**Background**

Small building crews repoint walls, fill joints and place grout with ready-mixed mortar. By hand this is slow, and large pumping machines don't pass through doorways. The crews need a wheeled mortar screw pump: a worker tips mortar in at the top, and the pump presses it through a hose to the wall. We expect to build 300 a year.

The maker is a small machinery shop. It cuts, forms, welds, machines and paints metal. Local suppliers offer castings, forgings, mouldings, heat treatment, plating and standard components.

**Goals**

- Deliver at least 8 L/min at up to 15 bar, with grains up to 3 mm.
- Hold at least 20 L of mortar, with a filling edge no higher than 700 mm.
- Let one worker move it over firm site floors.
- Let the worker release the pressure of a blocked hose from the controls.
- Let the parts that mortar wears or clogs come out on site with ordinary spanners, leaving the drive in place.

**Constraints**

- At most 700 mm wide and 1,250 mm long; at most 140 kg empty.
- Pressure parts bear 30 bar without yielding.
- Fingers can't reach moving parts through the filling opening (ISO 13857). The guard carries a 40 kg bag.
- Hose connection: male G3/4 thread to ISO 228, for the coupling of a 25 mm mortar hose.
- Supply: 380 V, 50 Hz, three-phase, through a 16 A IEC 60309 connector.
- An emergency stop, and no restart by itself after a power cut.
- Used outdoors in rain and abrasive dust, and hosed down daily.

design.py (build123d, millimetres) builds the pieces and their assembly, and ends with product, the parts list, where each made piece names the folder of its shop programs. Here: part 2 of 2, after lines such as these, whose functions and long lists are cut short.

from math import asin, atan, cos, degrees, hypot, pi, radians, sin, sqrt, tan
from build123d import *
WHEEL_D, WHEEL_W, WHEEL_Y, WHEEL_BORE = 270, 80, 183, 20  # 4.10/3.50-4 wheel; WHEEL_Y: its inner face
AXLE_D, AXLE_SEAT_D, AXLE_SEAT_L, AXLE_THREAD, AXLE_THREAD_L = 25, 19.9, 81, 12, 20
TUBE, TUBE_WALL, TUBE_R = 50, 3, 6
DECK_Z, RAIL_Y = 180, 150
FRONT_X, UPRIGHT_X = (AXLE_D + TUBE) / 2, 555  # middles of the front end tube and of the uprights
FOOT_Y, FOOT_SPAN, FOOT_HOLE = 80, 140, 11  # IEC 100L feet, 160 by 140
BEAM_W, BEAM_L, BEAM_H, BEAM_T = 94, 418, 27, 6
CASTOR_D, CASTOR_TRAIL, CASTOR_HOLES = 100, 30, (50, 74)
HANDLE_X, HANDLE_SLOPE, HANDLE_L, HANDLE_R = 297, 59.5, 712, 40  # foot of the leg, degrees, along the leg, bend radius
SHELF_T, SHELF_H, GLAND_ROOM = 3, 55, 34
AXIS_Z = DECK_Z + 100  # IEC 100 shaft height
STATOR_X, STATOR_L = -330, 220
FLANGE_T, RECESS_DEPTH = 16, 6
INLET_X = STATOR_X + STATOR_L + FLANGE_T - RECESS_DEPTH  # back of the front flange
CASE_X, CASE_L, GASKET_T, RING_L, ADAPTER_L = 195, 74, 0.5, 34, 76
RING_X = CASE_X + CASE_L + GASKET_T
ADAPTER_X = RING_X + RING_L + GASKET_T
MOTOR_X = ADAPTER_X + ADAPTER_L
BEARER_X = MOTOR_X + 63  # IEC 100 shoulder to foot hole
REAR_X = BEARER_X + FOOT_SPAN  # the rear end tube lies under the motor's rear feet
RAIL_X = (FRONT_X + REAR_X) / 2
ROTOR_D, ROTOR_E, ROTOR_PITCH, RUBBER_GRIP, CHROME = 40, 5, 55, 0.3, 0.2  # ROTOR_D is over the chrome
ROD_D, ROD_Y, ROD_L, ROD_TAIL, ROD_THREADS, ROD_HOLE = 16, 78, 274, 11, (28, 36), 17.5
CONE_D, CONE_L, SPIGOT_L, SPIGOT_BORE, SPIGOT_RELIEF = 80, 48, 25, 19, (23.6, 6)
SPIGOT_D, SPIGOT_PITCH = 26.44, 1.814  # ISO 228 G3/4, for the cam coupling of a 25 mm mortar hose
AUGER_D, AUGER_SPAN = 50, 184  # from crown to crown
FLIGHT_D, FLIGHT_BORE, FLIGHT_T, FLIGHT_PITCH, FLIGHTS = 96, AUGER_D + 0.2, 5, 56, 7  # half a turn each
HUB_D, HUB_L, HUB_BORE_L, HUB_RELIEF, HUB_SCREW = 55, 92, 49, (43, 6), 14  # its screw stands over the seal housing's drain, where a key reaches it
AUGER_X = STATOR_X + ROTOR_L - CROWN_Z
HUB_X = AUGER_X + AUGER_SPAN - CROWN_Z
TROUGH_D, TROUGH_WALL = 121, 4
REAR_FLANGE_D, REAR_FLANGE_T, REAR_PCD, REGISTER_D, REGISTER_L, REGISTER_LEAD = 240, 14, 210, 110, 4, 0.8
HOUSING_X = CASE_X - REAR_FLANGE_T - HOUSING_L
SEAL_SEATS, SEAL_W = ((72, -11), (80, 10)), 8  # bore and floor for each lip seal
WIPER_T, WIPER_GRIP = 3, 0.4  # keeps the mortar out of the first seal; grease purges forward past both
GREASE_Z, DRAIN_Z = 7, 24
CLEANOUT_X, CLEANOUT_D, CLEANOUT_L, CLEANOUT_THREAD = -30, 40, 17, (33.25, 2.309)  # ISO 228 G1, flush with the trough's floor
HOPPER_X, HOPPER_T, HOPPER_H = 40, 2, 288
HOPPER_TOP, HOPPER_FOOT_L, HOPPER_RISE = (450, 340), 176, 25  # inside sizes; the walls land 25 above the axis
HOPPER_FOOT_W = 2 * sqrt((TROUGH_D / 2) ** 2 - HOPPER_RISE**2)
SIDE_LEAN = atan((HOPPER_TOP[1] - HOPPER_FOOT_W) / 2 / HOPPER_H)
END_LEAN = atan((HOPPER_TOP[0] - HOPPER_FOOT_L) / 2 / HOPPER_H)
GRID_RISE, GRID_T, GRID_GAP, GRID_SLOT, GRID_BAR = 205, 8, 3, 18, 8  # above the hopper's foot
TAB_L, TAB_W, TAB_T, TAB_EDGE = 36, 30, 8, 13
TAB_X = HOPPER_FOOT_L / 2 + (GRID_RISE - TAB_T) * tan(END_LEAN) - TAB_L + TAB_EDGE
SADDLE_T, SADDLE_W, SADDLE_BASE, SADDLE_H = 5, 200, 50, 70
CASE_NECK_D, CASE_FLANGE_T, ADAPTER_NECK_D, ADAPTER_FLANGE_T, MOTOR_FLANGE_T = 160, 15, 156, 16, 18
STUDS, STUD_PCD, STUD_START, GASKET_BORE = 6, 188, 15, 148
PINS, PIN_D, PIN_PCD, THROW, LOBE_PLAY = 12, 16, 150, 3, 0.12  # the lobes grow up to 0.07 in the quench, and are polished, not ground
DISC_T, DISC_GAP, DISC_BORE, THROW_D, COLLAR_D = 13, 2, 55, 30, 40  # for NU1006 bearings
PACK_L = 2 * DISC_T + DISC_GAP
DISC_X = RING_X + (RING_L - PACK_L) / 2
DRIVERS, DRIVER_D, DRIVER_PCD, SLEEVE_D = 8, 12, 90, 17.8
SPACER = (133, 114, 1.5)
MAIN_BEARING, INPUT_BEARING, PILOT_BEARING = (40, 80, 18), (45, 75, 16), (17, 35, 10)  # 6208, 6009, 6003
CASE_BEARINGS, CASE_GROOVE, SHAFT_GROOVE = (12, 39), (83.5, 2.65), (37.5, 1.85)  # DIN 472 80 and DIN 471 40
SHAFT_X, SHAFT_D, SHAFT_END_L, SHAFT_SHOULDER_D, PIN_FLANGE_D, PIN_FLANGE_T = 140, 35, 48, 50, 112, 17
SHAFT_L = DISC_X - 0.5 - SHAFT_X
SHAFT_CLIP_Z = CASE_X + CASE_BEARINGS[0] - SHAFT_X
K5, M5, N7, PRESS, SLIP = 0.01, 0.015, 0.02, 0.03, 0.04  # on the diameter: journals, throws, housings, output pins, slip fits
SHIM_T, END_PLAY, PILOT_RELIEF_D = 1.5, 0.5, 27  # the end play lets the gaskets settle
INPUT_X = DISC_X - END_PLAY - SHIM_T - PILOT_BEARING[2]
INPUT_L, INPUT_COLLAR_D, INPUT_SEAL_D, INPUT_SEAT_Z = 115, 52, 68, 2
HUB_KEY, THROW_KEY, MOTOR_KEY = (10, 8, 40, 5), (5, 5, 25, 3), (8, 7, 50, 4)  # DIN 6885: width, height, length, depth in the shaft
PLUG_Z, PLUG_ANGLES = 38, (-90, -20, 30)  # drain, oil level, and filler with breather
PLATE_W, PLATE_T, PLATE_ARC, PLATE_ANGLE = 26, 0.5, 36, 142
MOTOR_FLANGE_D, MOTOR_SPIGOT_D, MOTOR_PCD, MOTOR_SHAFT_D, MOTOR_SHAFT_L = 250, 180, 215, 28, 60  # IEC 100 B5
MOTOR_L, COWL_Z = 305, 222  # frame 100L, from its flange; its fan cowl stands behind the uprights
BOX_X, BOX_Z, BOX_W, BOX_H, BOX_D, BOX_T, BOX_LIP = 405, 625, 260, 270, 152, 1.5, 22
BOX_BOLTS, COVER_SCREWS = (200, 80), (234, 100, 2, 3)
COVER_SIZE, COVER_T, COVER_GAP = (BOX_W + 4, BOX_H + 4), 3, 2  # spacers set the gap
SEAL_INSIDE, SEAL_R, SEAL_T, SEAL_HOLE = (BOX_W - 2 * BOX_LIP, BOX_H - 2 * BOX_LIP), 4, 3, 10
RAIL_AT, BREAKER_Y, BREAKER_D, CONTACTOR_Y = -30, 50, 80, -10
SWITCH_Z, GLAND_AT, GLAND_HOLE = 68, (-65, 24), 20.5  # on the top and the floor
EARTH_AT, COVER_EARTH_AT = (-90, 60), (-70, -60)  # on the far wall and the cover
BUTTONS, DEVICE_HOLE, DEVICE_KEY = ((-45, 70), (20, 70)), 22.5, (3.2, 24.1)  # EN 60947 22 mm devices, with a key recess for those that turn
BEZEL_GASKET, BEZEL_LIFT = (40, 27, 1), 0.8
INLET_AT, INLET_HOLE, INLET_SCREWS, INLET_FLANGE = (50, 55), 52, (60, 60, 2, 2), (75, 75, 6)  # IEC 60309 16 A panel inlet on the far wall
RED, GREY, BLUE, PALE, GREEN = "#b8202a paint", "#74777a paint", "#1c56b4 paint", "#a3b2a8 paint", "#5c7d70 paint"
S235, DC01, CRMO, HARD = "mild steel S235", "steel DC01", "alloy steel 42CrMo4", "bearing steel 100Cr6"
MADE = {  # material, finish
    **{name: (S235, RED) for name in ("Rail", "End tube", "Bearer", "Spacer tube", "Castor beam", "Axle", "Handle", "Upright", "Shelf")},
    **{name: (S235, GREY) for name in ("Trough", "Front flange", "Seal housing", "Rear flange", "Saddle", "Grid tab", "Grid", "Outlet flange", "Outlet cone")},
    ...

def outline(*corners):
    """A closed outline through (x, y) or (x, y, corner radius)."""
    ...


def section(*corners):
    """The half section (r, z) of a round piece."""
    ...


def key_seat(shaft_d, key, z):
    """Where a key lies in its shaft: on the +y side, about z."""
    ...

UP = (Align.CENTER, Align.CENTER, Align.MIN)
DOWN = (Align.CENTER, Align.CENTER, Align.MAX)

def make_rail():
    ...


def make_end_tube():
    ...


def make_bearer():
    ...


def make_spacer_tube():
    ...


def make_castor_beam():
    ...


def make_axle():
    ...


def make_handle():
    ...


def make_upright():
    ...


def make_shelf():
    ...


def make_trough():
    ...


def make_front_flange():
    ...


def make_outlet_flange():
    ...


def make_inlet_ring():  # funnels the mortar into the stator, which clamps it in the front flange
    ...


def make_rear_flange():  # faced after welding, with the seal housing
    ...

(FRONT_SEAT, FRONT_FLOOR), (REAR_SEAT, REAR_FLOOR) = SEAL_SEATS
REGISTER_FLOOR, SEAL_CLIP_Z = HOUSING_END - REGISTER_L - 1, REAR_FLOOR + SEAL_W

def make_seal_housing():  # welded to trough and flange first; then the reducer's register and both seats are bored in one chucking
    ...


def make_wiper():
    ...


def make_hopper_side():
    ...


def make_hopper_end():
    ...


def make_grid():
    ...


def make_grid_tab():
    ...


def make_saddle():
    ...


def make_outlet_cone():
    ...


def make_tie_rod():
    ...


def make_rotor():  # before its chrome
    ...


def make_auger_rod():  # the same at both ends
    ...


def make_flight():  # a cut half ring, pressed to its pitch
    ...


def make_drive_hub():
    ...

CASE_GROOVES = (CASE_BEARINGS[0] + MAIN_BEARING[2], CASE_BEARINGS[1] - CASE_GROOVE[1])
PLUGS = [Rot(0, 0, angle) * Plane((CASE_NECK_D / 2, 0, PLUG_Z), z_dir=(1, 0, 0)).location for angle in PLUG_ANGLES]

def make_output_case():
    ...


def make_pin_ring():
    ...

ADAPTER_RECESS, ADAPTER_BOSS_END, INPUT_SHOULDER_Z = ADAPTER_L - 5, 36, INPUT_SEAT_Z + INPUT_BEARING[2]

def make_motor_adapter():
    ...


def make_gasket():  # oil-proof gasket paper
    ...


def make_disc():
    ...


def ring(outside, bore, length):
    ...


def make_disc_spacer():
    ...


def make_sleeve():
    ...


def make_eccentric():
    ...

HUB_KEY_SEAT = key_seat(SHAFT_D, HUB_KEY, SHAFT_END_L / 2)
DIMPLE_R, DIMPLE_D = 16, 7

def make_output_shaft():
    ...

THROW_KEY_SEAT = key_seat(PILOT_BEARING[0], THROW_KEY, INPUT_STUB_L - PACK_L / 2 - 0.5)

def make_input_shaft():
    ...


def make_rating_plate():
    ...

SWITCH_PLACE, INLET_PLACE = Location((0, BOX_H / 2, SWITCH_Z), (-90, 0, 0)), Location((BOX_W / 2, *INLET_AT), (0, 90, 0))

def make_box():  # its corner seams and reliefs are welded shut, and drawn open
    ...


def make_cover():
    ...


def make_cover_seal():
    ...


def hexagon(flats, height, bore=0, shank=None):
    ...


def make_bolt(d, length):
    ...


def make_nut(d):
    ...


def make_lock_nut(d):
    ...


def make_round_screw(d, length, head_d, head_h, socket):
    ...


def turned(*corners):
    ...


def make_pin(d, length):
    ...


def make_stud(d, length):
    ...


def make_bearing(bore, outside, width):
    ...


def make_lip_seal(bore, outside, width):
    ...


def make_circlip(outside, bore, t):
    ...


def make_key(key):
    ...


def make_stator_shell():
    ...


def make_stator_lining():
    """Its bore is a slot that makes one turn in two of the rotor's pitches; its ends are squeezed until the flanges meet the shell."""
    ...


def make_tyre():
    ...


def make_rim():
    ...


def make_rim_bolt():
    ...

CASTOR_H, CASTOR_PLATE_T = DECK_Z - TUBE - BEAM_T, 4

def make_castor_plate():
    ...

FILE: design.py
def make_castor_fork():
    axle = CASTOR_D / 2 - CASTOR_H
    with BuildPart() as fork:
        with BuildSketch(Plane.XZ):
            add(outline((-22, -17), (22, -17), (CASTOR_TRAIL + 17, axle - 12, 11), (CASTOR_TRAIL - 9, axle - 12, 11)))
        extrude(amount=20, both=True)
        Box(200, 34, 200, mode=Mode.SUBTRACT)
        revolve(section((6.1, -11.1), (30, -11.1, 3), (30, -17.9), (6.1, -17.9)), Axis.Z)
        with Locations(Location((CASTOR_TRAIL, 0, axle), (90, 0, 0))):
            Cylinder(5, 40)
            with Locations((0, 0, 20), (0, 0, -26)):
                add(hexagon(16, 6))
    return fork.part


def make_castor_wheel():
    r = CASTOR_D / 2
    half = [(5.05, 16.8), (12, 16.8), (14, 9), (r - 12, 9), (r - 10, 16), (r, 16, 6)]
    return turned(*half, *[(x, -z, *rest) for x, z, *rest in reversed(half)])


TERMINAL_BOX = (-142, 4, 113)  # middle of its lid, in the motor's axes: it opens between handle and upright
MOTOR_GLAND, MOTOR_PLATE_ANGLE = (-108, -36, 56), 129


def make_motor():  # IEC 100L B35
    flange = MOTOR_FLANGE_D / 2
    with BuildPart() as motor:
        revolve(section((0, 30), (15.1, 30), (15.1, -4), (MOTOR_SPIGOT_D / 2 - 0.01, -4), (MOTOR_SPIGOT_D / 2 - 0.01, 0), (flange, 0), (flange, 13), (82, 13, 5), (82, COWL_Z),
                        (97, COWL_Z), (97, MOTOR_L, 22), (0, MOTOR_L)), Axis.Z)
        with BuildSketch(Plane.XY.offset(42)):
            for angle in (0, 90):
                with Locations(Rot(0, 0, angle)), GridLocations(0, 13, 1, 9):
                    Rectangle(200, 3.5)
            Circle(98, mode=Mode.INTERSECT)
            for way in (1, -1):
                add(outline((way * 100, -100), (way * 100, -88), (way * 68, -88), (way * 58, -50), (way * 50, -55), (way * 58, -100)))
        extrude(amount=COWL_Z - 42)
        with Locations(Rot(0, 0, MOTOR_PLATE_ANGLE) * Pos(89, 0, 82)):
            Box(22, 38, 60, align=UP)  # pad for the rating plate
        with Locations(*[Plane((x, -88, z - MOTOR_X), z_dir=(0, 1, 0)) for x in (FOOT_Y, -FOOT_Y) for z in (BEARER_X, REAR_X)]):
            Hole(6, 12)
        with PolarLocations(MOTOR_PCD / 2, 4, 45):
            Cylinder(7.25, 13, align=UP, mode=Mode.SUBTRACT)
        lid = Plane(TERMINAL_BOX, x_dir=(0, 0, 1), z_dir=(-1, 0, 0))
        for depth, size, length, taper in ((88, (82, 112), 66, 0), (22, (90, 122), 8, 0), (14, (84, 116), 14, 25)):
            with BuildSketch(lid.offset(-depth)):
                RectangleRounded(*size, 9)
            extrude(amount=length, taper=taper)
        with Locations(lid.offset(-14)), GridLocations(78, 110, 2, 2):
            Cylinder(3.5, 4, align=UP)
        with Locations(MOTOR_GLAND):
            Cylinder(10, 18, align=UP)
        with Locations((0, 0, MOTOR_L)), GridLocations(13, 13, 8, 8):
            Box(9, 9, 6, mode=Mode.SUBTRACT)  # fan grille
    return motor.part


def make_motor_shaft():
    with BuildPart() as shaft:
        add(turned((0, -MOTOR_SHAFT_L), (MOTOR_SHAFT_D / 2, -MOTOR_SHAFT_L), (MOTOR_SHAFT_D / 2, 0), (15, 0), (15, 29.9), (0, 29.9)))
        with Locations(key_seat(MOTOR_SHAFT_D, MOTOR_KEY, -6 - MOTOR_KEY[2] / 2)):
            add(make_key(MOTOR_KEY))
    return shaft.part


def block(*size):
    with BuildPart() as part:
        Box(*size, align=UP)
    return part.part


def make_mounting_rail():  # EN 60715 TH35
    half = [(13.5, 0), (13.5, 6.5), (17.5, 6.5), (17.5, 7.5), (12.5, 7.5), (12.5, 1)]
    with BuildPart() as rail:
        extrude(Plane.YZ * outline(*half, *[(-y, z) for y, z in reversed(half)]), 90, both=True)
    return rail.part


def make_rail_device(height, depth):
    half = [(15, 4), (height / 2, 4), (height / 2, depth - 22), (22.5, depth - 22), (22.5, depth), (0, depth)]
    with BuildPart() as device:
        extrude(Plane.YZ * outline(*half[:-1], *[(-y, z) for y, z in reversed(half[:-1])]), 22.5, both=True)
        with Locations((0, 0, 4)):
            Box(45, 35, 3.5, align=UP, mode=Mode.SUBTRACT)
    return device.part


def make_breaker():
    with BuildPart() as breaker:
        add(make_rail_device(90, BREAKER_D))
        with Locations((0, 0, BREAKER_D)):
            Hole(4.1, 10)  # takes the knob's shaft, which is square there
    return breaker.part


def make_panel_body(size, depth, thread):
    """What lies behind a panel and takes the thread of the part in front."""
    with BuildPart() as body:
        Box(*size, depth, align=DOWN)
        Hole(thread / 2, 14)
    return body.part


def make_inlet():
    with BuildPart() as inlet:
        Box(*INLET_FLANGE, align=UP)
        with GridLocations(*INLET_SCREWS):
            Hole(2.75)
        add(turned((0, -25), (25, -25), (25, 0), (27, 0), (27, 45), (24.5, 45), (24.5, 8), (0, 8)))
    return inlet.part


def make_bezel():
    with BuildPart() as bezel:
        add(turned((4.1, -12), (11, -12), (11, 0), (21, 0), (21, 3.8), (4.1, 3.8)))
        with Locations((0, 11.3)):
            Box(3, 2.6, BEZEL_LIFT + 1.4, align=DOWN)  # its key
    return bezel.part


def make_switch_lever(reach, shaft):
    with BuildPart() as lever:
        add(turned((0, -shaft), (4, -shaft), (4, 4), (20, 4), (20, 18, 3), (0, 18)))
        with BuildSketch(Plane.XY.offset(5)), Locations((0, 8 - (reach + 8) / 2)):
            SlotOverall(reach + 8, 16, rotation=90)
        extrude(amount=8)
    return lever.part


def make_breather():
    with BuildPart() as breather:
        add(hexagon(12, 5, shank=(10, 8)))
        add(turned((0, 5), (4, 5), (4, 8), (7, 8), (7, 15, 2), (0, 15)))
    return breather.part


def make_cleanout_plug():
    with BuildPart() as plug:
        add(hexagon(27, 16, shank=(CLEANOUT_THREAD[0], 16)))
        Cylinder(19.5, 5, align=UP)
    return plug.part


def at_axis(x, y=0):
    """z along the pump, y up."""
    return Plane((x, y, AXIS_Z), x_dir=(0, 1, 0), z_dir=(1, 0, 0)).location


if __name__ == "__main__":
    FLIP, SIDES, TUBE_Z = Rot(180, 0, 0), (-1, 1), DECK_Z - TUBE / 2
    case_at, motor_at, shaft_at, input_at = at_axis(CASE_X), at_axis(MOTOR_X), at_axis(SHAFT_X), at_axis(INPUT_X)
    rotor_crown, hub_crown = Vector(AUGER_X, ROTOR_E, AXIS_Z), Vector(AUGER_X + AUGER_SPAN, 0, AXIS_Z)
    auger_at = Plane((rotor_crown + hub_crown) / 2, x_dir=(ROTOR_E, AUGER_SPAN, 0), z_dir=hub_crown - rotor_crown).location * Pos(0, 0, -AUGER_SPAN / 2)
    flights_at = [auger_at * Location((0, 0, (AUGER_SPAN + (k - FLIGHTS / 2) * FLIGHT_PITCH) / 2), (0, 0, 180 * k)) for k in range(FLIGHTS)]
    cleanout_at = Pos(CLEANOUT_X, 0, AXIS_Z - TROUGH_D / 2 + TROUGH_WALL - CLEANOUT_L)
    discs_at = [at_axis(DISC_X, THROW), at_axis(DISC_X + DISC_T + DISC_GAP, -THROW) * Rot(0, 0, 180)]
    hopper_at = Pos(HOPPER_X, 0, AXIS_Z + HOPPER_RISE)
    wheels_at = [Location((0, s * (WHEEL_Y + WHEEL_W / 2), WHEEL_D / 2), (-s * 90, 0, 0)) for s in SIDES]
    castors_at = [Pos(REAR_X, s * RAIL_Y, CASTOR_H) for s in SIDES]
    box_at = Plane((BOX_X, 0, BOX_Z), x_dir=(0, 1, 0), z_dir=(1, 0, 0)).location
    cover_at = box_at * Pos(0, 0, BOX_D + COVER_GAP)
    inlet_at, switch_at, knob_at, LIFT = box_at * INLET_PLACE, box_at * SWITCH_PLACE, cover_at * Pos(BREAKER_Y, RAIL_AT, COVER_T), Pos(0, 0, BEZEL_LIFT)
    FLOOR_Z = BOX_Z - BOX_H / 2
    gland_at = Pos(BOX_X + GLAND_AT[1], GLAND_AT[0], FLOOR_Z)
    earths_at = [box_at * Location((BOX_W / 2, *EARTH_AT), (0, -90, 0)), cover_at * Pos(*COVER_EARTH_AT, COVER_T) * FLIP]
    box_bolts = [Pos(BOX_X + BOX_D / 2, 0, FLOOR_Z) * p for p in GridLocations(*BOX_BOLTS[::-1], 2, 2)]
    feet = [(FRONT_X, SADDLE_T, 0), (BEARER_X, 12, 0), (REAR_X, 12, BEAM_T)]  # x, foot, beam
    main_inner, main_outer = make_bearing(*MAIN_BEARING)
    input_inner, input_outer = make_bearing(*INPUT_BEARING)
    pilot_inner, pilot_outer = make_bearing(*PILOT_BEARING)
    roller_inner, roller_outer = make_bearing(THROW_D, DISC_BORE, DISC_T)

    def copies(piece, places):
        return [place * piece for place in places]

    def circle(base, pcd, count, start=0):
        return [base * place for place in PolarLocations(pcd / 2, count, start)]

    assembly = Compound(children=[
        *copies(make_rail(), [Location((RAIL_X, s * RAIL_Y, TUBE_Z), (90 + s * 90, 0, 0)) for s in SIDES]),  # Rail
        *copies(make_end_tube(), [Location((x, 0, TUBE_Z), (0, 0, a)) for x, a in ((FRONT_X, -90), (REAR_X, 90))]),  # End tube
        Location((BEARER_X, 0, TUBE_Z), (0, 0, 90)) * make_bearer(),  # Bearer-1
        *copies(make_spacer_tube(), [Pos(x, s * FOOT_Y, DECK_Z - TUBE) for x, _, _ in feet for s in SIDES]),  # Spacer tube
        Pos(REAR_X, 0, DECK_Z - TUBE) * FLIP * make_castor_beam(),  # Castor beam-1
        Location((0, 0, WHEEL_D / 2), (90, 0, 0)) * make_axle(),  # Axle-1
        Location((HANDLE_X, 0, DECK_Z), (0, -HANDLE_SLOPE, 0)) * make_handle(),  # Handle-1
        *copies(make_upright(), [Pos(UPRIGHT_X, s * RAIL_Y, DECK_Z) for s in SIDES]),  # Upright
        Location((BOX_X, 0, FLOOR_Z - SHELF_T), (0, 0, -90)) * make_shelf(),  # Shelf-1
        *copies(make_tyre(), wheels_at),  # Tyre
        *copies(make_rim(), wheels_at),  # Rim
        *copies(make_rim_bolt(), [p for w in wheels_at for p in circle(w * Pos(0, 0, 9), 76, 4)]),  # Rim bolt
        *copies(ring(37, 13, 3), [w * Pos(0, 0, AXLE_SEAT_L - WHEEL_W / 2) for w in wheels_at]),  # Axle washer
        *copies(make_lock_nut(AXLE_THREAD), [w * Pos(0, 0, AXLE_SEAT_L - WHEEL_W / 2 + 3) for w in wheels_at]),  # Axle nut
        *copies(make_castor_plate(), castors_at),  # Castor plate
        *copies(make_castor_fork(), castors_at),  # Castor fork

        *copies(make_castor_wheel(), [Location((REAR_X + CASTOR_TRAIL, s * RAIL_Y, CASTOR_D / 2), (90, 0, 0)) for s in SIDES]),  # Castor wheel
        *copies(make_bolt(6, 10), [c * p * Pos(0, 0, -CASTOR_PLATE_T) * FLIP for c in castors_at for p in GridLocations(*CASTOR_HOLES, 2, 2)]),  # Castor bolt
        Pos(HOPPER_X, 0, AXIS_Z) * make_trough(),  # Trough-1
        at_axis(INLET_X) * FLIP * make_front_flange(),  # Front flange-1
        at_axis(INLET_X - FLANGE_T) * make_inlet_ring(),  # Inlet ring-1
        cleanout_at * ring(CLEANOUT_D, CLEANOUT_THREAD[0], CLEANOUT_L),  # Cleanout socket-1
        cleanout_at * FLIP * make_cleanout_plug(),  # Cleanout plug-1
        at_axis(HOUSING_X) * make_seal_housing(),  # Seal housing-1
        at_axis(CASE_X - REAR_FLANGE_T) * make_rear_flange(),  # Rear flange-1
        Pos(FRONT_X, 0, DECK_Z) * make_saddle(),  # Saddle-1
        *copies(make_hopper_side(), [hopper_at * Rot(0, 0, a) * Location((0, HOPPER_FOOT_W / 2, 0), (90 - degrees(SIDE_LEAN), 0, 0)) for a in (180, 0)]),  # Hopper side
        *copies(make_hopper_end(), [hopper_at * Rot(0, 0, a) * Location((0, HOPPER_FOOT_L / 2, 0), (90 - degrees(END_LEAN), 0, 0)) for a in (90, -90)]),  # Hopper end
        *copies(make_grid_tab(), circle(hopper_at * Pos(0, 0, GRID_RISE - TAB_T), 2 * TAB_X, 2)),  # Grid tab
        hopper_at * Pos(0, 0, GRID_RISE) * make_grid(),  # Grid-1
        *copies(make_bolt(8, 16), circle(hopper_at * Pos(0, 0, GRID_RISE + GRID_T), 2 * TAB_X, 2)),  # Grid bolt
        at_axis(HOUSING_X + FRONT_FLOOR) * make_wiper(),  # Wiper-1
        at_axis(HOUSING_X + FRONT_FLOOR + WIPER_T - WIPER_GRIP) * make_lip_seal(HUB_D, FRONT_SEAT, SEAL_W),  # Mortar seal-1
        at_axis(HOUSING_X + REAR_FLOOR) * make_lip_seal(HUB_D, REAR_SEAT, SEAL_W),  # Grease seal-1
        at_axis(HOUSING_X + SEAL_CLIP_Z) * make_circlip(CASE_GROOVE[0], 72, 2.5),  # Seal circlip-1
        Location((HOUSING_X + GREASE_Z, TROUGH_D / 2, AXIS_Z), (-90, 0, 0)) * turned((0, -5), (3, -5), (3, 0), (4, 0), (4, 3), (2, 5), (3.25, 8), (2, 10), (0, 10)),  # Grease nipple-1
        at_axis(STATOR_X) * make_stator_shell(),  # Stator shell-1
        at_axis(STATOR_X) * make_stator_lining(),  # Stator lining-1
        at_axis(STATOR_X, ROTOR_E) * make_rotor(),  # Rotor-1
        at_axis(STATOR_X + RECESS_DEPTH - FLANGE_T) * make_outlet_flange(),  # Outlet flange-1
        at_axis(STATOR_X + RECESS_DEPTH - FLANGE_T) * FLIP * make_outlet_cone(),  # Outlet cone-1
        *copies(make_tie_rod(), [at_axis(INLET_X + ROD_TAIL, s * ROD_Y) * FLIP for s in SIDES]),  # Tie rod
        *copies(hexagon(24, 8, ROD_D), [at_axis(INLET_X, s * ROD_Y) * Rot(0, 0, 30) for s in SIDES]),  # Rod lock nut
        *copies(ring(30, 17, 3), [at_axis(STATOR_X + RECESS_DEPTH - FLANGE_T, s * ROD_Y) * FLIP for s in SIDES]),  # Rod washer
        *copies(make_nut(ROD_D), [at_axis(STATOR_X + RECESS_DEPTH - FLANGE_T - 3, s * ROD_Y) * FLIP for s in SIDES]),  # Rod nut
        auger_at * make_auger_rod(),  # Auger rod-1
        *copies(make_flight(), flights_at),  # Flight
        at_axis(HUB_X) * make_drive_hub(),  # Drive hub-1
        Pos(HUB_X + HUB_L - HUB_SCREW, 0, AXIS_Z - DIMPLE_R - 8) * FLIP * make_round_screw(6, 8, 0, 0, 3),  # Hub screw-1
        case_at * make_output_case(),  # Output case-1
        at_axis(RING_X) * make_pin_ring(),  # Pin ring-1
        at_axis(ADAPTER_X) * make_motor_adapter(),  # Motor adapter-1
        *copies(make_gasket(), [at_axis(x - GASKET_T) for x in (RING_X, ADAPTER_X)]),  # Gasket
        *copies(make_stud(8, 75), circle(at_axis(RING_X + 63), STUD_PCD, STUDS, STUD_START)),  # Stud
        *copies(ring(16, 8.4, 1.6), circle(at_axis(ADAPTER_X + ADAPTER_FLANGE_T), STUD_PCD, STUDS, STUD_START)),  # Stud washer
        *copies(make_lock_nut(8), circle(at_axis(ADAPTER_X + ADAPTER_FLANGE_T + 1.6), STUD_PCD, STUDS, STUD_START)),  # Stud nut
        *copies(make_pin(PIN_D, PACK_L), circle(at_axis(DISC_X), PIN_PCD, PINS)),  # Ring pin
        *copies(make_disc(), discs_at),  # Disc
        *copies(roller_outer, discs_at),  # Roller bearing outer
        *copies(roller_inner, discs_at),  # Roller bearing inner
        at_axis(DISC_X + (PACK_L - SPACER[2]) / 2) * make_disc_spacer(),  # Disc spacer-1
        at_axis(DISC_X) * make_eccentric(),  # Eccentric-1
        at_axis(DISC_X - END_PLAY - SHIM_T) * ring(24, 17.1, SHIM_T),  # Support washer-1
        shaft_at * make_output_shaft(),  # Output shaft-1
        *copies(make_pin(DRIVER_D + PRESS, 45), circle(shaft_at * Pos(0, 0, SHAFT_L - PIN_FLANGE_T), DRIVER_PCD, DRIVERS)),  # Output pin
        *copies(make_sleeve(), circle(at_axis(DISC_X), DRIVER_PCD, DRIVERS)),  # Sleeve
        shaft_at * HUB_KEY_SEAT.location * make_key(HUB_KEY),  # Hub key-1
        *copies(main_inner, [at_axis(CASE_X + z) for z in CASE_BEARINGS]),  # Main bearing inner
        *copies(main_outer, [at_axis(CASE_X + z) for z in CASE_BEARINGS]),  # Main bearing outer
        *copies(make_circlip(CASE_GROOVE[0], 72, 2.5), [at_axis(CASE_X + z + k * 0.15) for k, z in enumerate(CASE_GROOVES)]),  # Bore circlip
        at_axis(SHAFT_X + SHAFT_CLIP_Z - 1.75) * make_circlip(48, SHAFT_GROOVE[0], 1.75),  # Shaft circlip-1
        at_axis(CASE_X + 7) * FLIP * make_lip_seal(*MAIN_BEARING[:2], 10),  # Output seal-1
        input_at * make_input_shaft(),  # Input shaft-1
        input_at * THROW_KEY_SEAT.location * make_key(THROW_KEY),  # Eccentric key-1
        input_at * pilot_inner,  # Pilot bearing inner-1
        input_at * pilot_outer,  # Pilot bearing outer-1
        at_axis(ADAPTER_X + INPUT_SEAT_Z) * input_inner,  # Input bearing inner-1
        at_axis(ADAPTER_X + INPUT_SEAT_Z) * input_outer,  # Input bearing outer-1
        at_axis(ADAPTER_X + ADAPTER_BOSS_END - 10) * make_lip_seal(INPUT_BEARING[0], INPUT_SEAL_D, 10),  # Input seal-1
        *copies(hexagon(7, 4.5, shank=(10, 8)), [case_at * plug * Pos(0, 0, 1) for plug in PLUGS[:2]]),  # Oil plug
        case_at * PLUGS[2] * Pos(0, 0, 1) * make_breather(),  # Breather-1
        case_at * Location((0, 0, PLUG_Z), (0, 0, PLATE_ANGLE - PLATE_ARC / 2)) * make_rating_plate(),  # Rating plate-1
        *copies(ring(24, 13, 2.5), circle(at_axis(CASE_X + CASE_FLANGE_T), REAR_PCD, 4, 45)),  # Flange washer
        *copies(make_bolt(12, 30), circle(at_axis(CASE_X + CASE_FLANGE_T + 2.5), REAR_PCD, 4, 45)),  # Flange bolt
        motor_at * make_motor(),  # Motor-1
        motor_at * Rot(0, 0, MOTOR_PLATE_ANGLE) * Location((100, 0, 112), (0, 90, 0)) * block(58, 36, 1),  # Motor plate-1
        motor_at * make_motor_shaft(),  # Motor shaft-1
        *copies(make_bolt(12, 30), circle(at_axis(MOTOR_X + 13), MOTOR_PCD, 4, 45)),  # Motor bolt
        *copies(make_bolt(10, 80), [Pos(x, s * FOOT_Y, DECK_Z - TUBE - beam) * FLIP for x, _, beam in feet[1:] for s in SIDES]),  # Motor foot bolt
        *copies(make_bolt(10, 70), [Pos(FRONT_X, s * FOOT_Y, DECK_Z - TUBE) * FLIP for s in SIDES]),  # Saddle bolt
        *copies(make_lock_nut(10), [Pos(x, s * FOOT_Y, DECK_Z + foot) for x, foot, _ in feet for s in SIDES]),  # Foot nut
        box_at * make_box(),  # Box-1
        *copies(ring(11, 6.4, 0.7), [p * Pos(0, 0, -SHELF_T) * FLIP for p in box_bolts]),  # Box washer
        *copies(make_bolt(6, 16), [p * Pos(0, 0, -SHELF_T - 0.7) * FLIP for p in box_bolts]),  # Box bolt
        *copies(make_lock_nut(6), [p * Pos(0, 0, BOX_T) for p in box_bolts]),  # Box nut
        *copies(turned((2.5, -0.9), (3.2, -0.9), (3.2, 0), (4.35, 0), (4.35, 2), (2.5, 2)), [box_at * p * Pos(0, 0, BOX_D - BOX_T) * FLIP for p in GridLocations(*COVER_SCREWS)]),  # Clinch nut
        box_at * Pos(0, 0, BOX_D) * make_cover_seal(),  # Cover seal-1
        *copies(ring(SEAL_HOLE, 5.3, COVER_GAP), [box_at * p * Pos(0, 0, BOX_D) for p in GridLocations(*COVER_SCREWS)]),  # Cover spacer
        cover_at * make_cover(),  # Cover-1
        *copies(make_round_screw(5, 10, 9.5, 2.75, 3), [cover_at * p * Pos(0, 0, COVER_T) for p in GridLocations(*COVER_SCREWS)]),  # Cover screw
        box_at * Pos(0, RAIL_AT, BOX_T) * make_mounting_rail(),  # Mounting rail-1
        box_at * Pos(BREAKER_Y, RAIL_AT, BOX_T) * make_breaker(),  # Breaker-1
        knob_at * ring(*BEZEL_GASKET),  # Breaker gasket-1
        knob_at * LIFT * make_bezel(),  # Breaker bezel-1
        knob_at * LIFT * make_switch_lever(36, BOX_D - BREAKER_D + 12),  # Breaker knob-1
        knob_at * Pos(0, 0, -COVER_T) * FLIP * hexagon(28, 6, 22),  # Breaker nut-1
        box_at * Pos(CONTACTOR_Y, RAIL_AT, BOX_T) * make_rail_device(78, 90),  # Contactor-1
        switch_at * Pos(0, 0, -BOX_T) * make_panel_body((60, 60), 70, 22),  # Reversing switch-1
        switch_at * ring(*BEZEL_GASKET),  # Switch gasket-1
        switch_at * LIFT * make_bezel(),  # Switch bezel-1
        switch_at * LIFT * make_switch_lever(66, 12),  # Switch lever-1
        cover_at * Pos(*BUTTONS[0], COVER_T) * turned((0, -13), (11, -13), (11, 0), (14.5, 0), (14.5, 10), (11, 10), (11, 13, 2), (0, 13)),  # Start button-1
        cover_at * Pos(*BUTTONS[1], COVER_T) * turned((0, -13), (11, -13), (11, 0), (14.5, 0), (14.5, 10), (9, 10), (9, 20), (20, 20), (20, 32, 8), (0, 32)),  # Stop button-1
        cover_at * Pos(*BUTTONS[0]) * make_panel_body((30, 40), 42, 22),  # Start contact-1
        cover_at * Pos(*BUTTONS[1]) * make_panel_body((30, 40), 42, 22),  # Stop contact-1
        inlet_at * make_inlet(),  # Inlet-1
        *copies(make_round_screw(5, 16, 9.5, 2.75, 3), [inlet_at * p * Pos(0, 0, INLET_FLANGE[2]) for p in GridLocations(*INLET_SCREWS)]),  # Inlet screw
        *copies(make_lock_nut(5), [inlet_at * p * Pos(0, 0, -BOX_T) * FLIP for p in GridLocations(*INLET_SCREWS)]),  # Inlet nut
        gland_at * FLIP * turned((5, -9), (10, -9), (10, 0), (13.5, 0), (13.5, 5), (12, 5), (12, 24, 4), (5, 24)),  # Gland-1
        gland_at * Pos(0, 0, BOX_T) * hexagon(26, 6, 20),  # Gland nut-1
        *copies(make_pin(6, 16), earths_at),  # Earth stud
        *copies(make_lock_nut(6), [at * Pos(0, 0, t) for at, t in zip(earths_at, (BOX_T, COVER_T))]),  # Earth nut
    ])

    standard = {
        "Axle nut": "ISO7040 M12", "Castor bolt": "ISO4017 M6x10", "Grid bolt": "ISO4017 M8x16", "Rod washer": "ISO7089 M16", "Rod nut": "ISO4032 M16", "Rod lock nut": "ISO4035 M16",
        "Hub screw": "ISO4026 M6x8", "Stud": "ROD M8x75", "Stud washer": "ISO7089 M8", "Stud nut": "ISO7040 M8",
        "Pilot bearing inner": "BEARING 6003", "Pilot bearing outer": "BEARING 6003", "Flange washer": "ISO7089 M12", "Flange bolt": "ISO4017 M12x30", "Motor bolt": "ISO4017 M12x30",
        "Motor foot bolt": "ISO4017 M10x80", "Saddle bolt": "ISO4017 M10x70", "Foot nut": "ISO7040 M10", "Box bolt": "ISO4017 M6x16", "Box nut": "ISO7040 M6",
        "Clinch nut": "CLINCH M5", "Cover screw": "ISO7380 M5x10", "Earth stud": "STUD M6x16", "Earth nut": "ISO7040 M6",
        "Inlet screw": "ISO7380 M5x16", "Inlet nut": "ISO7040 M5",
    }

    def unit(name, finish="steel", material="steel", **more):
        return {"bought": name, "finish": finish, "material": material, **more}

    def thread(male, d, pitch, length):
        return [{"male": male, "d": d, "pitch": pitch, "from": [0, 0, 0], "to": [0, 0, length]}]

    WHEEL, CASTOR = "barrow wheel 4.10/3.50-4, foam tyre, ball bearings, bore 20", "swivel castor 100 mm, 120 kg"
    MOTOR, SWITCH = "three-phase motor IEC 100L B35 380 V 2.2 kW 1430 rpm", "reversing cam switch 1-0-2, 3 poles, 380 V 20 A, with detent, key and gasket, IP65"
    KNOB = "door-coupling rotary knob with shaft, detent, key and gasket, IP65"
    STATOR = "mortar pump stator 89 x 220, two stages, rubber bonded in a steel shell"  # a wear part, sold as a spare
    START, STOP = "push button 22 mm, 1 NO, 380 V 3 A", "latching emergency stop button 22 mm, 1 NC, 380 V 3 A"
    INLET, GLAND = "appliance inlet IEC 60309 16 A 3P+E 380 V, flange 75 with gasket", "cable gland M20 with lock nut"
    units = {
        "Tyre": unit(WHEEL, "#0a78c0 rubber", "foam", grams=1100), "Rim": unit(WHEEL, "#e8541c paint", grams=800), "Rim bolt": unit(WHEEL, "zinc steel"),
        "Stator shell": unit(STATOR, "#4d4b57 paint"), "Stator lining": unit(STATOR, "black rubber", "rubber NBR"),
        "Cleanout socket": unit("weld-on half socket G1", GREY, S235, threads=thread(False, *CLEANOUT_THREAD, CLEANOUT_L)),
        "Cleanout plug": unit("screw plug DIN 910 G1 with sealing ring", "zinc steel", threads=thread(True, *CLEANOUT_THREAD, -16)),
        "Axle washer": unit("washer ISO 7093 M12", "zinc steel"),
        "Castor plate": unit(CASTOR, "zinc steel"), "Castor fork": unit(CASTOR, "#7b7a62 paint"), "Castor wheel": unit(CASTOR, "#77733f plastic", "PA6"),
        "Mortar seal": unit("shaft seal 55x72x8 NBR", "black rubber", "rubber NBR"), "Grease seal": unit("shaft seal 55x80x8 NBR", "black rubber", "rubber NBR"),

        "Output seal": unit("shaft seal 40x80x10 NBR", "black rubber", "rubber NBR"), "Input seal": unit("shaft seal 45x68x10 NBR", "black rubber", "rubber NBR"),
        "Grease nipple": unit("grease nipple DIN 71412 M6", "zinc steel", threads=thread(True, 6, 1, -5)),
        "Oil plug": unit("taper screw plug DIN 909 M10x1", "zinc steel", threads=thread(True, 10, 1, -8)),
        "Breather": unit("breather plug M10x1 with filter", "brass", "brass", threads=thread(True, 10, 1, -8)),
        "Ring pin": unit("hardened bearing roller 16x28", material=HARD), "Output pin": unit("hardened dowel pin 12 r6 x 45", material=HARD),
        **{f"{use} bearing {race}": unit(name, material=HARD) for race in ("inner", "outer")
           for use, name in (("Roller", "cylindrical roller bearing NU1006 C3"), ("Main", "ball bearing 6208 C3"), ("Input", "ball bearing 6009 C3"))},
        "Support washer": unit("support washer DIN 988 17x24x1.5"),
        "Hub key": unit("parallel key DIN 6885 10x8x40"), "Eccentric key": unit("parallel key DIN 6885 5x5x25"),
        **{f"{use} circlip": unit("circlip DIN 472 80", material="spring steel", flexible=True) for use in ("Bore", "Seal")}, "Shaft circlip": unit("circlip DIN 471 40", material="spring steel", flexible=True),
        "Motor": unit(MOTOR, GREEN, "cast iron", grams=28000), "Motor shaft": unit(MOTOR), "Motor plate": unit(MOTOR, "aluminium", "aluminium"),
        "Mounting rail": unit("mounting rail EN 60715 TH35, 180 long", PALE),
        "Breaker": unit("motor protection circuit breaker 380 V 4-6.3 A, rail clip", "grey plastic", "PA6 V0", grams=280),
        "Contactor": unit("contactor 3 poles + 1 NO 380 V 9 A, coil 380 V, rail clip", "grey plastic", "PA6 V0", grams=320),
        "Reversing switch": unit(SWITCH, "black plastic", "PA6 V0", grams=200, threads=thread(False, 22, 1, -14)),
        "Switch bezel": unit(SWITCH, "chrome", "zinc", threads=thread(True, 22, 1, -12)), "Switch lever": unit(SWITCH, "chrome", "zinc"),
        "Switch gasket": unit(SWITCH, "black rubber", "rubber NBR"), "Breaker gasket": unit(KNOB, "black rubber", "rubber NBR"), "Breaker knob": unit(KNOB, "red plastic", "PA6 V0"),
        "Breaker bezel": unit(KNOB, "yellow plastic", "PA6 V0", threads=thread(True, 22, 1, -12)), "Breaker nut": unit(KNOB, "black plastic", "PA6 V0", threads=thread(False, 22, 1, 6)),
        "Start button": unit(START, "green plastic", "PA6 V0", threads=thread(True, 22, 1, -13)),
        "Stop button": unit(STOP, "red plastic", "PA6 V0", threads=thread(True, 22, 1, -13)),
        **{f"{use} contact": unit(name, "black plastic", "PA6 V0", grams=30, threads=thread(False, 22, 1, -14)) for use, name in (("Start", START), ("Stop", STOP))},
        "Inlet": unit(INLET, "red plastic", "PA6 V0"), "Cover spacer": unit("spacer washer 5.3x10x2", "zinc steel"), "Box washer": unit("serrated lock washer DIN 6798 M6", "zinc steel"),
        "Gland": unit(GLAND, "black plastic", "PA6", threads=thread(True, 20, 1.5, -9)), "Gland nut": unit(GLAND, "black plastic", "PA6", threads=thread(False, 20, 1.5, 6)),
    }
    pieces = {**{name: {"folder": name.lower().replace(" ", "_"), "material": material, "finish": finish} for name, (material, finish) in MADE.items()},
              **{name: {"bought": size} for name, size in standard.items()}, **units}
    pieces["Tie rod"]["threads"] = [{"male": True, "d": ROD_D, "pitch": 2, "from": [0, 0, z], "to": [0, 0, z + length]} for z, length in zip((0, ROD_L - ROD_THREADS[1]), ROD_THREADS)]
    pieces["Front flange"]["threads"] = [{"male": False, "d": ROD_D, "pitch": 2, "from": [s * ROD_Y, 0, 0], "to": [s * ROD_Y, 0, FLANGE_T]} for s in SIDES]
    pieces["Outlet cone"]["threads"] = [{"male": True, "d": SPIGOT_D, "pitch": SPIGOT_PITCH, "from": [0, 0, CONE_L + SPIGOT_RELIEF[1]], "to": [0, 0, CONE_L + SPIGOT_L]}]
    pieces["Output case"]["threads"] = [{"male": False, "d": 8, "pitch": 1.25, "from": list(at.position), "to": list((at * Pos(0, 0, -CASE_FLANGE_T)).position)} for at in circle(Pos(0, 0, CASE_L), STUD_PCD, STUDS, STUD_START)]
    pieces["Axle"]["threads"] = [{"male": True, "d": AXLE_THREAD, "pitch": 1.75, "from": [0, 0, s * (WHEEL_Y + AXLE_SEAT_L + 3)], "to": [0, 0, s * (WHEEL_Y + AXLE_SEAT_L + AXLE_THREAD_L)]} for s in SIDES]

    def each(name, count):
        return [f"{name}-{k + 1}" for k in range(count)]

    def joined(how, first, *others):
        return [[first, other, how] for other in others]

    def put(names, way=None, travel=60, **more):
        return {"put": names if isinstance(names, list) else [names], **({"from": way, "travel": travel} if way else {}), **more}

    def group(name, *steps):
        return {"group": name, "steps": list(steps)}

    def sideways(name, lift, near, far):
        return [put([f"{name}-{k}" for k in which], path=[lift, [0, y, 0]]) for which, y in ((near, -250), (far, 250))]

    def wire(colour, *stops, d=3):
        return {"d": d, "finish": f"{colour} rubber", "through": [["frame", list(at), list(way)] for at, way in stops]}

    FRONT, REAR, NEAR, FAR, BELOW, ABOVE = [-1, 0, 0], [1, 0, 0], [0, -1, 0], [0, 1, 0], [0, 0, -1], [0, 0, 1]
    wheel = [[f"Tyre-{k + 1}", f"Rim-{k + 1}", *each("Rim bolt", 8)[4 * k:4 * k + 4]] for k in (0, 1)]
    castor = [[f"Castor {part}-{k}" for part in ("plate", "fork", "wheel")] for k in (1, 2)]
    bearing = lambda use, k=1: [f"{use} bearing inner-{k}", f"{use} bearing outer-{k}"]
    RATIO = PINS - 1
    at_box = lambda *at: (box_at * Pos(*at)).position
    inlet_back, switch_foot, block_foot = BOX_W / 2 - 25, BOX_H / 2 - BOX_T - 70, BUTTONS[0][1] - 20
    earth_end, cover_earth_end = [(at * Pos(0, 0, 13)).position for at in earths_at]
    to_motor = [(at_box(GLAND_AT[0], 25 - BOX_H / 2, GLAND_AT[1]), BELOW), (gland_at.position - Vector(0, 0, 24), BELOW), ((MOTOR_X + 27, -108, AXIS_Z + 30), BELOW), ((motor_at * Pos(*MOTOR_GLAND)).position, REAR)]

    product = {
        "name": "Mortar screw pump", "yearly": 300, "pieces": pieces,
        "bodies": {
            "frame": ["Rail-1"],
            "motor": ["Motor shaft-1"],
            "input": ["Input shaft-1", "Eccentric-1", "Eccentric key-1", "Support washer-1", "Input bearing inner-1", "Pilot bearing inner-1", *each("Roller bearing inner", 2)],
            "front disc": ["Disc-1", "Roller bearing outer-1"], "rear disc": ["Disc-2", "Roller bearing outer-2"],
            "output": ["Output shaft-1", *each("Output pin", DRIVERS), *each("Sleeve", DRIVERS), *each("Main bearing inner", 2), "Pilot bearing outer-1", "Shaft circlip-1", "Hub key-1", "Drive hub-1", "Hub screw-1"],
            "auger": ["Auger rod-1", *each("Flight", FLIGHTS)], "rotor": ["Rotor-1"], "lever": ["Switch lever-1"], "knob": ["Breaker knob-1"],
            "near wheel": wheel[0], "far wheel": wheel[1],
            "near fork": castor[0][1:2], "far fork": castor[1][1:2], "near castor": castor[0][2:], "far castor": castor[1][2:],
        },
        "joins": [  # welds are MIG; the spacer tubes are ground flush, and the mounting rail is spot welded; its devices clip on
            # Screws in the tapped holes of cart, hopper, hub and reducer go in with thread-locking compound, which has no join here
            *[j for k in (1, 2) for j in joined("weld", f"Rail-{k}", "End tube-1", "End tube-2", "Bearer-1", "Castor beam-1", "Handle-1")],
            *[j for k in (1, 2) for j in joined("weld", f"Upright-{k}", f"Rail-{k}", "Handle-1", "Shelf-1")],
            *[[tube, f"Spacer tube-{2 * k + n}", "weld"] for k, tube in enumerate(("End tube-1", "Bearer-1", "End tube-2")) for n in (1, 2)],
            *joined("weld", "Axle-1", "End tube-1"), *joined("weld", "Shelf-1", "Handle-1"),
            *joined("weld", "Trough-1", "Front flange-1", "Seal housing-1", "Saddle-1", "Cleanout socket-1", *each("Hopper side", 2), *each("Hopper end", 2)),
            *[j for k in (1, 2) for j in joined("weld", f"Hopper end-{k}", *each("Hopper side", 2), f"Grid tab-{3 - k}")],
            *joined("weld", "Seal housing-1", "Rear flange-1"), *joined("press", "Seal housing-1", "Mortar seal-1", "Grease seal-1"),
            *joined("weld", "Outlet flange-1", "Outlet cone-1"), *joined("weld", "Auger rod-1", *each("Flight", FLIGHTS)),
            *joined("press", "Output case-1", *each("Main bearing outer", 2), "Output seal-1"), *joined("glue", "Output case-1", "Rating plate-1"),
            *joined("press", "Output shaft-1", *each("Output pin", DRIVERS), *each("Main bearing inner", 2), "Pilot bearing outer-1"),
            *joined("press", "Eccentric-1", *each("Roller bearing inner", 2)), *[[f"Disc-{k}", f"Roller bearing outer-{k}", "press"] for k in (1, 2)],
            *joined("press", "Input shaft-1", "Input bearing inner-1"), *joined("press", "Motor adapter-1", "Input bearing outer-1", "Input seal-1"),
            *joined("press", "Box-1", *each("Clinch nut", 6), "Earth stud-1"), *joined("weld", "Box-1", "Mounting rail-1"), *joined("glue", "Cover-1", "Cover seal-1"),
            *joined("press", "Cover-1", "Earth stud-2"),
            *joined("clamp", "Mounting rail-1", "Breaker-1", "Contactor-1"),
        ],
        "joints": [
            {"name": "motor", "type": "hinge", "on": "frame", "moves": "motor", "at": [MOTOR_X + 15, 0, AXIS_Z], "axis": FRONT},
            {"name": "input", "type": "hinge", "on": "frame", "moves": "input", "at": [ADAPTER_X + 10, 0, AXIS_Z], "axis": FRONT},
            *[{"name": name, "type": "hinge", "on": "input", "moves": name, "at": list((at * Pos(0, 0, DISC_T / 2)).position), "axis": FRONT} for name, at in zip(("front disc", "rear disc"), discs_at)],
            {"name": "output", "type": "hinge", "on": "frame", "moves": "output", "at": [CASE_X + 21, 0, AXIS_Z], "axis": REAR},
            {"name": "auger", "type": "ball", "on": "output", "moves": "auger", "at": list(hub_crown), "axis": REAR, "range": {"tilt": [-2, 5], "lean": [-3, 3], "turn": [-1.5, 1.5]}},
            {"name": "rotor", "type": "turn-slide", "on": "frame", "moves": "rotor", "at": [STATOR_X + 2 * ROTOR_PITCH, 2 * ROTOR_E, AXIS_Z], "axis": NEAR, "about": REAR, "range": [0, 4 * ROTOR_E]},  # the rubber helix guides it
            {"name": "switch", "type": "hinge", "on": "frame", "moves": "lever", "at": list(switch_at.position), "axis": ABOVE, "range": [-45, 45], "holds_by": ["Switch bezel-1", "Switch lever-1"]},
            {"name": "breaker", "type": "hinge", "on": "frame", "moves": "knob", "at": list(knob_at.position), "axis": REAR, "range": [0, 90], "holds_by": ["Breaker bezel-1", "Breaker knob-1"]},
            *[joint for side, s, at in zip(("near", "far"), SIDES, wheels_at) for joint in (
                {"name": f"{side} wheel", "type": "hinge", "on": "frame", "moves": f"{side} wheel", "at": list(at.position), "axis": FAR},
                {"name": f"{side} swivel", "type": "hinge", "on": "frame", "moves": f"{side} fork", "at": [REAR_X, s * RAIL_Y, CASTOR_H - 14], "axis": ABOVE},
                {"name": f"{side} castor", "type": "hinge", "on": f"{side} fork", "moves": f"{side} castor", "at": [REAR_X + CASTOR_TRAIL, s * RAIL_Y, CASTOR_D / 2], "axis": FAR})],
        ],
        "loops": [  # each section of the rotor shuttles along its slot in the stator
            {"between": ["frame", "rotor"], "type": "slot", "at": [STATOR_X + 1.5 * ROTOR_PITCH, 0, AXIS_Z], "axis": REAR, "along": ABOVE},
            {"between": ["auger", "rotor"], "type": "ball", "at": list(rotor_crown), "axis": REAR},  # the second tang and pocket
        ],
        "couples": [
            {"follows": "input", "drive": "motor", "ratio": 1, "between": ["Input shaft-1", "Motor shaft-1"]},
            {"follows": "output", "drive": "input", "ratio": 1 / RATIO, "between": ["Sleeve-1", "Disc-1"]},
            *[{"follows": name, "drive": "output", "ratio": -PINS, "between": [f"Disc-{k}", "Sleeve-1"]} for k, name in ((1, "front disc"), (2, "rear disc"))],
            {"follows": "rotor.turn", "drive": "output", "ratio": 1, "between": ["Rotor-1", "Auger rod-1"]},
        ],
        "rolls": {"along": FRONT, "wheels": [[f"{side} {kind}", f"{piece}-{k}"] for k, side in ((1, "near"), (2, "far")) for kind, piece in (("wheel", "Tyre"), ("castor", "Castor wheel"))]},
        "order": [
            put("Rail-1"), put("End tube-1", FRONT), put("End tube-2", REAR), put("Bearer-1", ABOVE), put("Rail-2", FAR),
            put(each("Spacer tube", 6), ABOVE), put("Castor beam-1", BELOW), put("Axle-1", FRONT),
            put(each("Upright", 2), ABOVE), put("Handle-1", [cos(radians(HANDLE_SLOPE)), 0, sin(radians(HANDLE_SLOPE))], 300), put("Shelf-1", FRONT, 200),
            *[step for k, way in ((1, NEAR), (2, FAR)) for step in (put(wheel[k - 1], way, 110), put(f"Axle washer-{k}", way), put(f"Axle nut-{k}", way), put(castor[k - 1], BELOW))],
            put(each("Castor bolt", 8), BELOW, 12),
            group("shaft", put("Output shaft-1"), put(each("Output pin", DRIVERS), REAR), put(bearing("Pilot"), REAR)),
            group("discs", put("Eccentric-1"), put(bearing("Roller", 1), FRONT), put(bearing("Roller", 2), REAR), put("Disc-1", FRONT), put("Disc spacer-1", REAR), put("Disc-2", REAR)),
            group("input", put("Input shaft-1"), put(bearing("Input"), REAR, 80), put("Eccentric key-1", ABOVE)),
            group("adapter", put("Motor adapter-1"), put("Input seal-1", REAR), put("@input", FRONT, 90)),
            group("drive", put("Output case-1"), put("Bore circlip-1", FRONT), put("Bore circlip-2", REAR), put(bearing("Main", 2), REAR), put("@shaft", REAR, 140), put(bearing("Main", 1), FRONT, 90),
                  put("Shaft circlip-1", FRONT, 80), put("Output seal-1", FRONT, 80), put(each("Stud", STUDS), REAR), put("Gasket-1", REAR, 80), put("Pin ring-1", REAR, 80),
                  put(each("Ring pin", PINS), REAR), put(each("Sleeve", DRIVERS), REAR), put("Support washer-1", REAR), put("@discs", REAR), put("Gasket-2", REAR), put("@adapter", REAR, 80),
                  *[put(each(name, STUDS)[k:k + 3], path=[[14, 0, 0], [0, 0, out]]) for name in ("Stud washer", "Stud nut") for k, out in ((0, 150), (3, -150))],
                  *[put(name, list(Plane(case_at * plug).z_dir)) for name, plug in zip(("Oil plug-1", "Oil plug-2", "Breather-1"), PLUGS)],
                  put("Rating plate-1", [0, -1, 1]), put("Hub key-1", ABOVE), put("Drive hub-1", FRONT), put("Hub screw-1", BELOW),
                  put(["Motor-1", "Motor shaft-1", "Motor plate-1"], REAR, 80), *sideways("Motor bolt", [32, 0, 0], (2, 3), (1, 4))),
            group("auger", put("Auger rod-1"), *[put(name, list(Plane(at).y_dir)) for name, at in zip(each("Flight", FLIGHTS), flights_at)]),
            group("stator", put(["Stator shell-1", "Stator lining-1"]), put("Rotor-1", REAR, STATOR_L + 10, lead=2 * ROTOR_PITCH, at=[STATOR_X, 0, AXIS_Z])),
            group("outlet", put("Outlet flange-1"), put("Outlet cone-1", FRONT)),
            group("pump", put("Trough-1"), put("Front flange-1", FRONT), put("Seal housing-1", REAR), put("Rear flange-1", REAR), put("Saddle-1", BELOW), put("Cleanout socket-1", BELOW),
                  put(each("Hopper end", 2), ABOVE), put("Hopper side-1", NEAR), put("Hopper side-2", FAR), put(each("Grid tab", 2), ABOVE, 100),
                  put("Wiper-1", REAR), put("Mortar seal-1", REAR), put("Grease seal-1", REAR), put("Seal circlip-1", REAR), put("Grease nipple-1", FAR), put("Cleanout plug-1", BELOW), put("@drive", REAR, 120),
                  *[step for name, lift in (("Flange washer", 5), ("Flange bolt", 30.5)) for step in sideways(name, [lift, 0, 0], (2, 3), (1, 4))],
                  put("@auger", list(-Plane(auger_at).z_dir), 250), put("Inlet ring-1", FRONT), put("@stator", FRONT, 120),
                  put(each("Tie rod", 2), FRONT, 80), put(each("Rod lock nut", 2), REAR, 15), put("@outlet", FRONT),
                  put(each("Rod washer", 2), FRONT), put(each("Rod nut", 2), FRONT), put("Grid-1", ABOVE, 100), put(each("Grid bolt", 2), ABOVE)),
            put("@pump", path=[[0, 0, 35], [0, 8, 0], [-330, 0, 0], [0, 0, 400]]),
            put([*each("Motor foot bolt", 4), *each("Saddle bolt", 2)], BELOW, 85),
            *sideways("Foot nut", [0, 0, 18.3], (1, 3, 5), (2, 4, 6)),
            group("cover", put("Cover-1"), put("Cover seal-1", FRONT), put(each("Cover spacer", 6), FRONT), put(["Start button-1", "Stop button-1"], REAR), put(["Start contact-1", "Stop contact-1"], FRONT),
                  put("Earth stud-2", REAR), put(["Breaker gasket-1", "Breaker bezel-1", "Breaker knob-1"], REAR, 100), put(["Breaker nut-1", "Earth nut-2"], FRONT, 100)),
            group("box", put("Box-1"), put("Mounting rail-1", REAR, 170), *[put(each("Clinch nut", 6)[k:k + 3], path=[[-5, 0, 0], [0, y, 0], [40, 0, 0]]) for k, y in ((0, 30), (3, -30))],
                  put(["Inlet-1", "Earth stud-1"], FAR), put(each("Inlet screw", 4), FAR), put([*each("Inlet nut", 4), "Earth nut-1"], path=[[0, -30, 0], [140, 0, 0]]),
                  put(["Breaker-1", "Contactor-1"], REAR, 170), put("Reversing switch-1", path=[[0, 0, -22], [140, 0, 0]]), put(["Switch gasket-1", "Switch bezel-1", "Switch lever-1"], ABOVE)),
            put("@box", ABOVE, 340), *[put(names, path=[[0, 0, -20], [200, 0, 0]]) for names in (each("Box washer", 4), each("Box bolt", 4), "Gland-1")],
            put([*each("Box nut", 4), "Gland nut-1"], path=[[0, 0, 28], [200, 0, 0]]),
            put("@cover", REAR, 90), put(each("Cover screw", 6), REAR, 20),
        ],
        "cables": [
            *[cable for y, colour in ((-14, "brown"), (0, "black"), (14, "grey")) for cable in (  # inlet, breaker, contactor, reversing switch
                wire(colour, (at_box(inlet_back, INLET_AT[0], INLET_AT[1] + y), NEAR), (at_box(90, RAIL_AT - 45, INLET_AT[1] + y), BELOW), (at_box(BREAKER_Y + y, RAIL_AT - 45, 35 + y), ABOVE)),
                wire(colour, (at_box(BREAKER_Y + y, RAIL_AT + 45, 45), ABOVE), (at_box(CONTACTOR_Y + y, RAIL_AT + 39, 45), BELOW)),
                wire(colour, (at_box(CONTACTOR_Y + y, RAIL_AT - 39, 45), BELOW), (at_box(CONTACTOR_Y + y, RAIL_AT, 105), ABOVE), (at_box(y, switch_foot, SWITCH_Z + 20), ABOVE)))],
            wire("red", (at_box(BREAKER_Y, RAIL_AT + 45, 25), ABOVE), (at_box(BUTTONS[1][0] + 8, block_foot, 130), ABOVE), d=2),  # a phase to the stop button
            wire("red", (at_box(BUTTONS[1][0] - 8, block_foot, 130), BELOW), (at_box(BUTTONS[0][0] + 8, block_foot, 130), ABOVE), d=2),  # on to the start button
            *[wire("red", (at_box(BUTTONS[0][0] + y, block_foot, 120), BELOW), (at_box(CONTACTOR_Y + y - 10, RAIL_AT + 39, 60), BELOW), d=2) for y in (-8, 8)],  # coil and holding contact
            wire("red", (at_box(CONTACTOR_Y + 14, RAIL_AT + 39, 20), ABOVE), (at_box(BREAKER_Y - 14, RAIL_AT + 45, 20), BELOW), d=2),  # coil to a second phase
            wire("#9bc81e", (at_box(inlet_back, INLET_AT[0] - 16, INLET_AT[1]), NEAR), (at_box(98, RAIL_AT, INLET_AT[1] + 7), BELOW), (earth_end, FAR)),  # earth
            wire("#9bc81e", (earth_end, NEAR), (at_box(0, -110, 100), NEAR), (cover_earth_end, REAR)),  # to the cover
            wire("#9bc81e", (earth_end, NEAR), ((box_bolts[1] * Pos(0, 0, 12)).position, BELOW)),  # to the cart, through a box bolt and its serrated washer
            wire("#9bc81e", (earth_end, NEAR), (at_box(0, -90, 100), NEAR), *to_motor),  # the motor cable's earth core
            wire("black", (at_box(-30, switch_foot + 25, SWITCH_Z - 15), NEAR), *to_motor, d=10),
        ],
        "carries": [{"on": ["Trough-1"], "newtons": 500}, {"on": ["Grid-1"], "newtons": 400}],  # a full hopper; a sack on the grid
        "spec": {
            "size": [1098, 568, 808], "grams": 125000, "volts": 380, "watts": 2200, "mates": [["Outlet cone-1", "G3/4"]],
            "loads": [{"in": "Outlet cone-1", "bar": 20}, {"joint": "output", "newton_metres": 150}],
            # Between these two passages the mortar travels in closed cavities of the stator
            "flows": [{"of": "mortar", "bar": 0, "in": [HOPPER_X, 0, AXIS_Z + 60], "out": [INLET_X - 4, -24, AXIS_Z], "bore": 8},
                      {"of": "mortar", "bar": 20, "in": [STATOR_X - 5, 19, AXIS_Z], "out": [STATOR_X - 76, 1, AXIS_Z + 1], "bore": 18}],
        },
        "show": [{"move": {"roll": 200}, "seconds": 1}, {"move": {"switch": 45}, "seconds": 0.5}, {"move": {"motor": 360 * RATIO}, "seconds": 4.5, "steady": True}],
    }
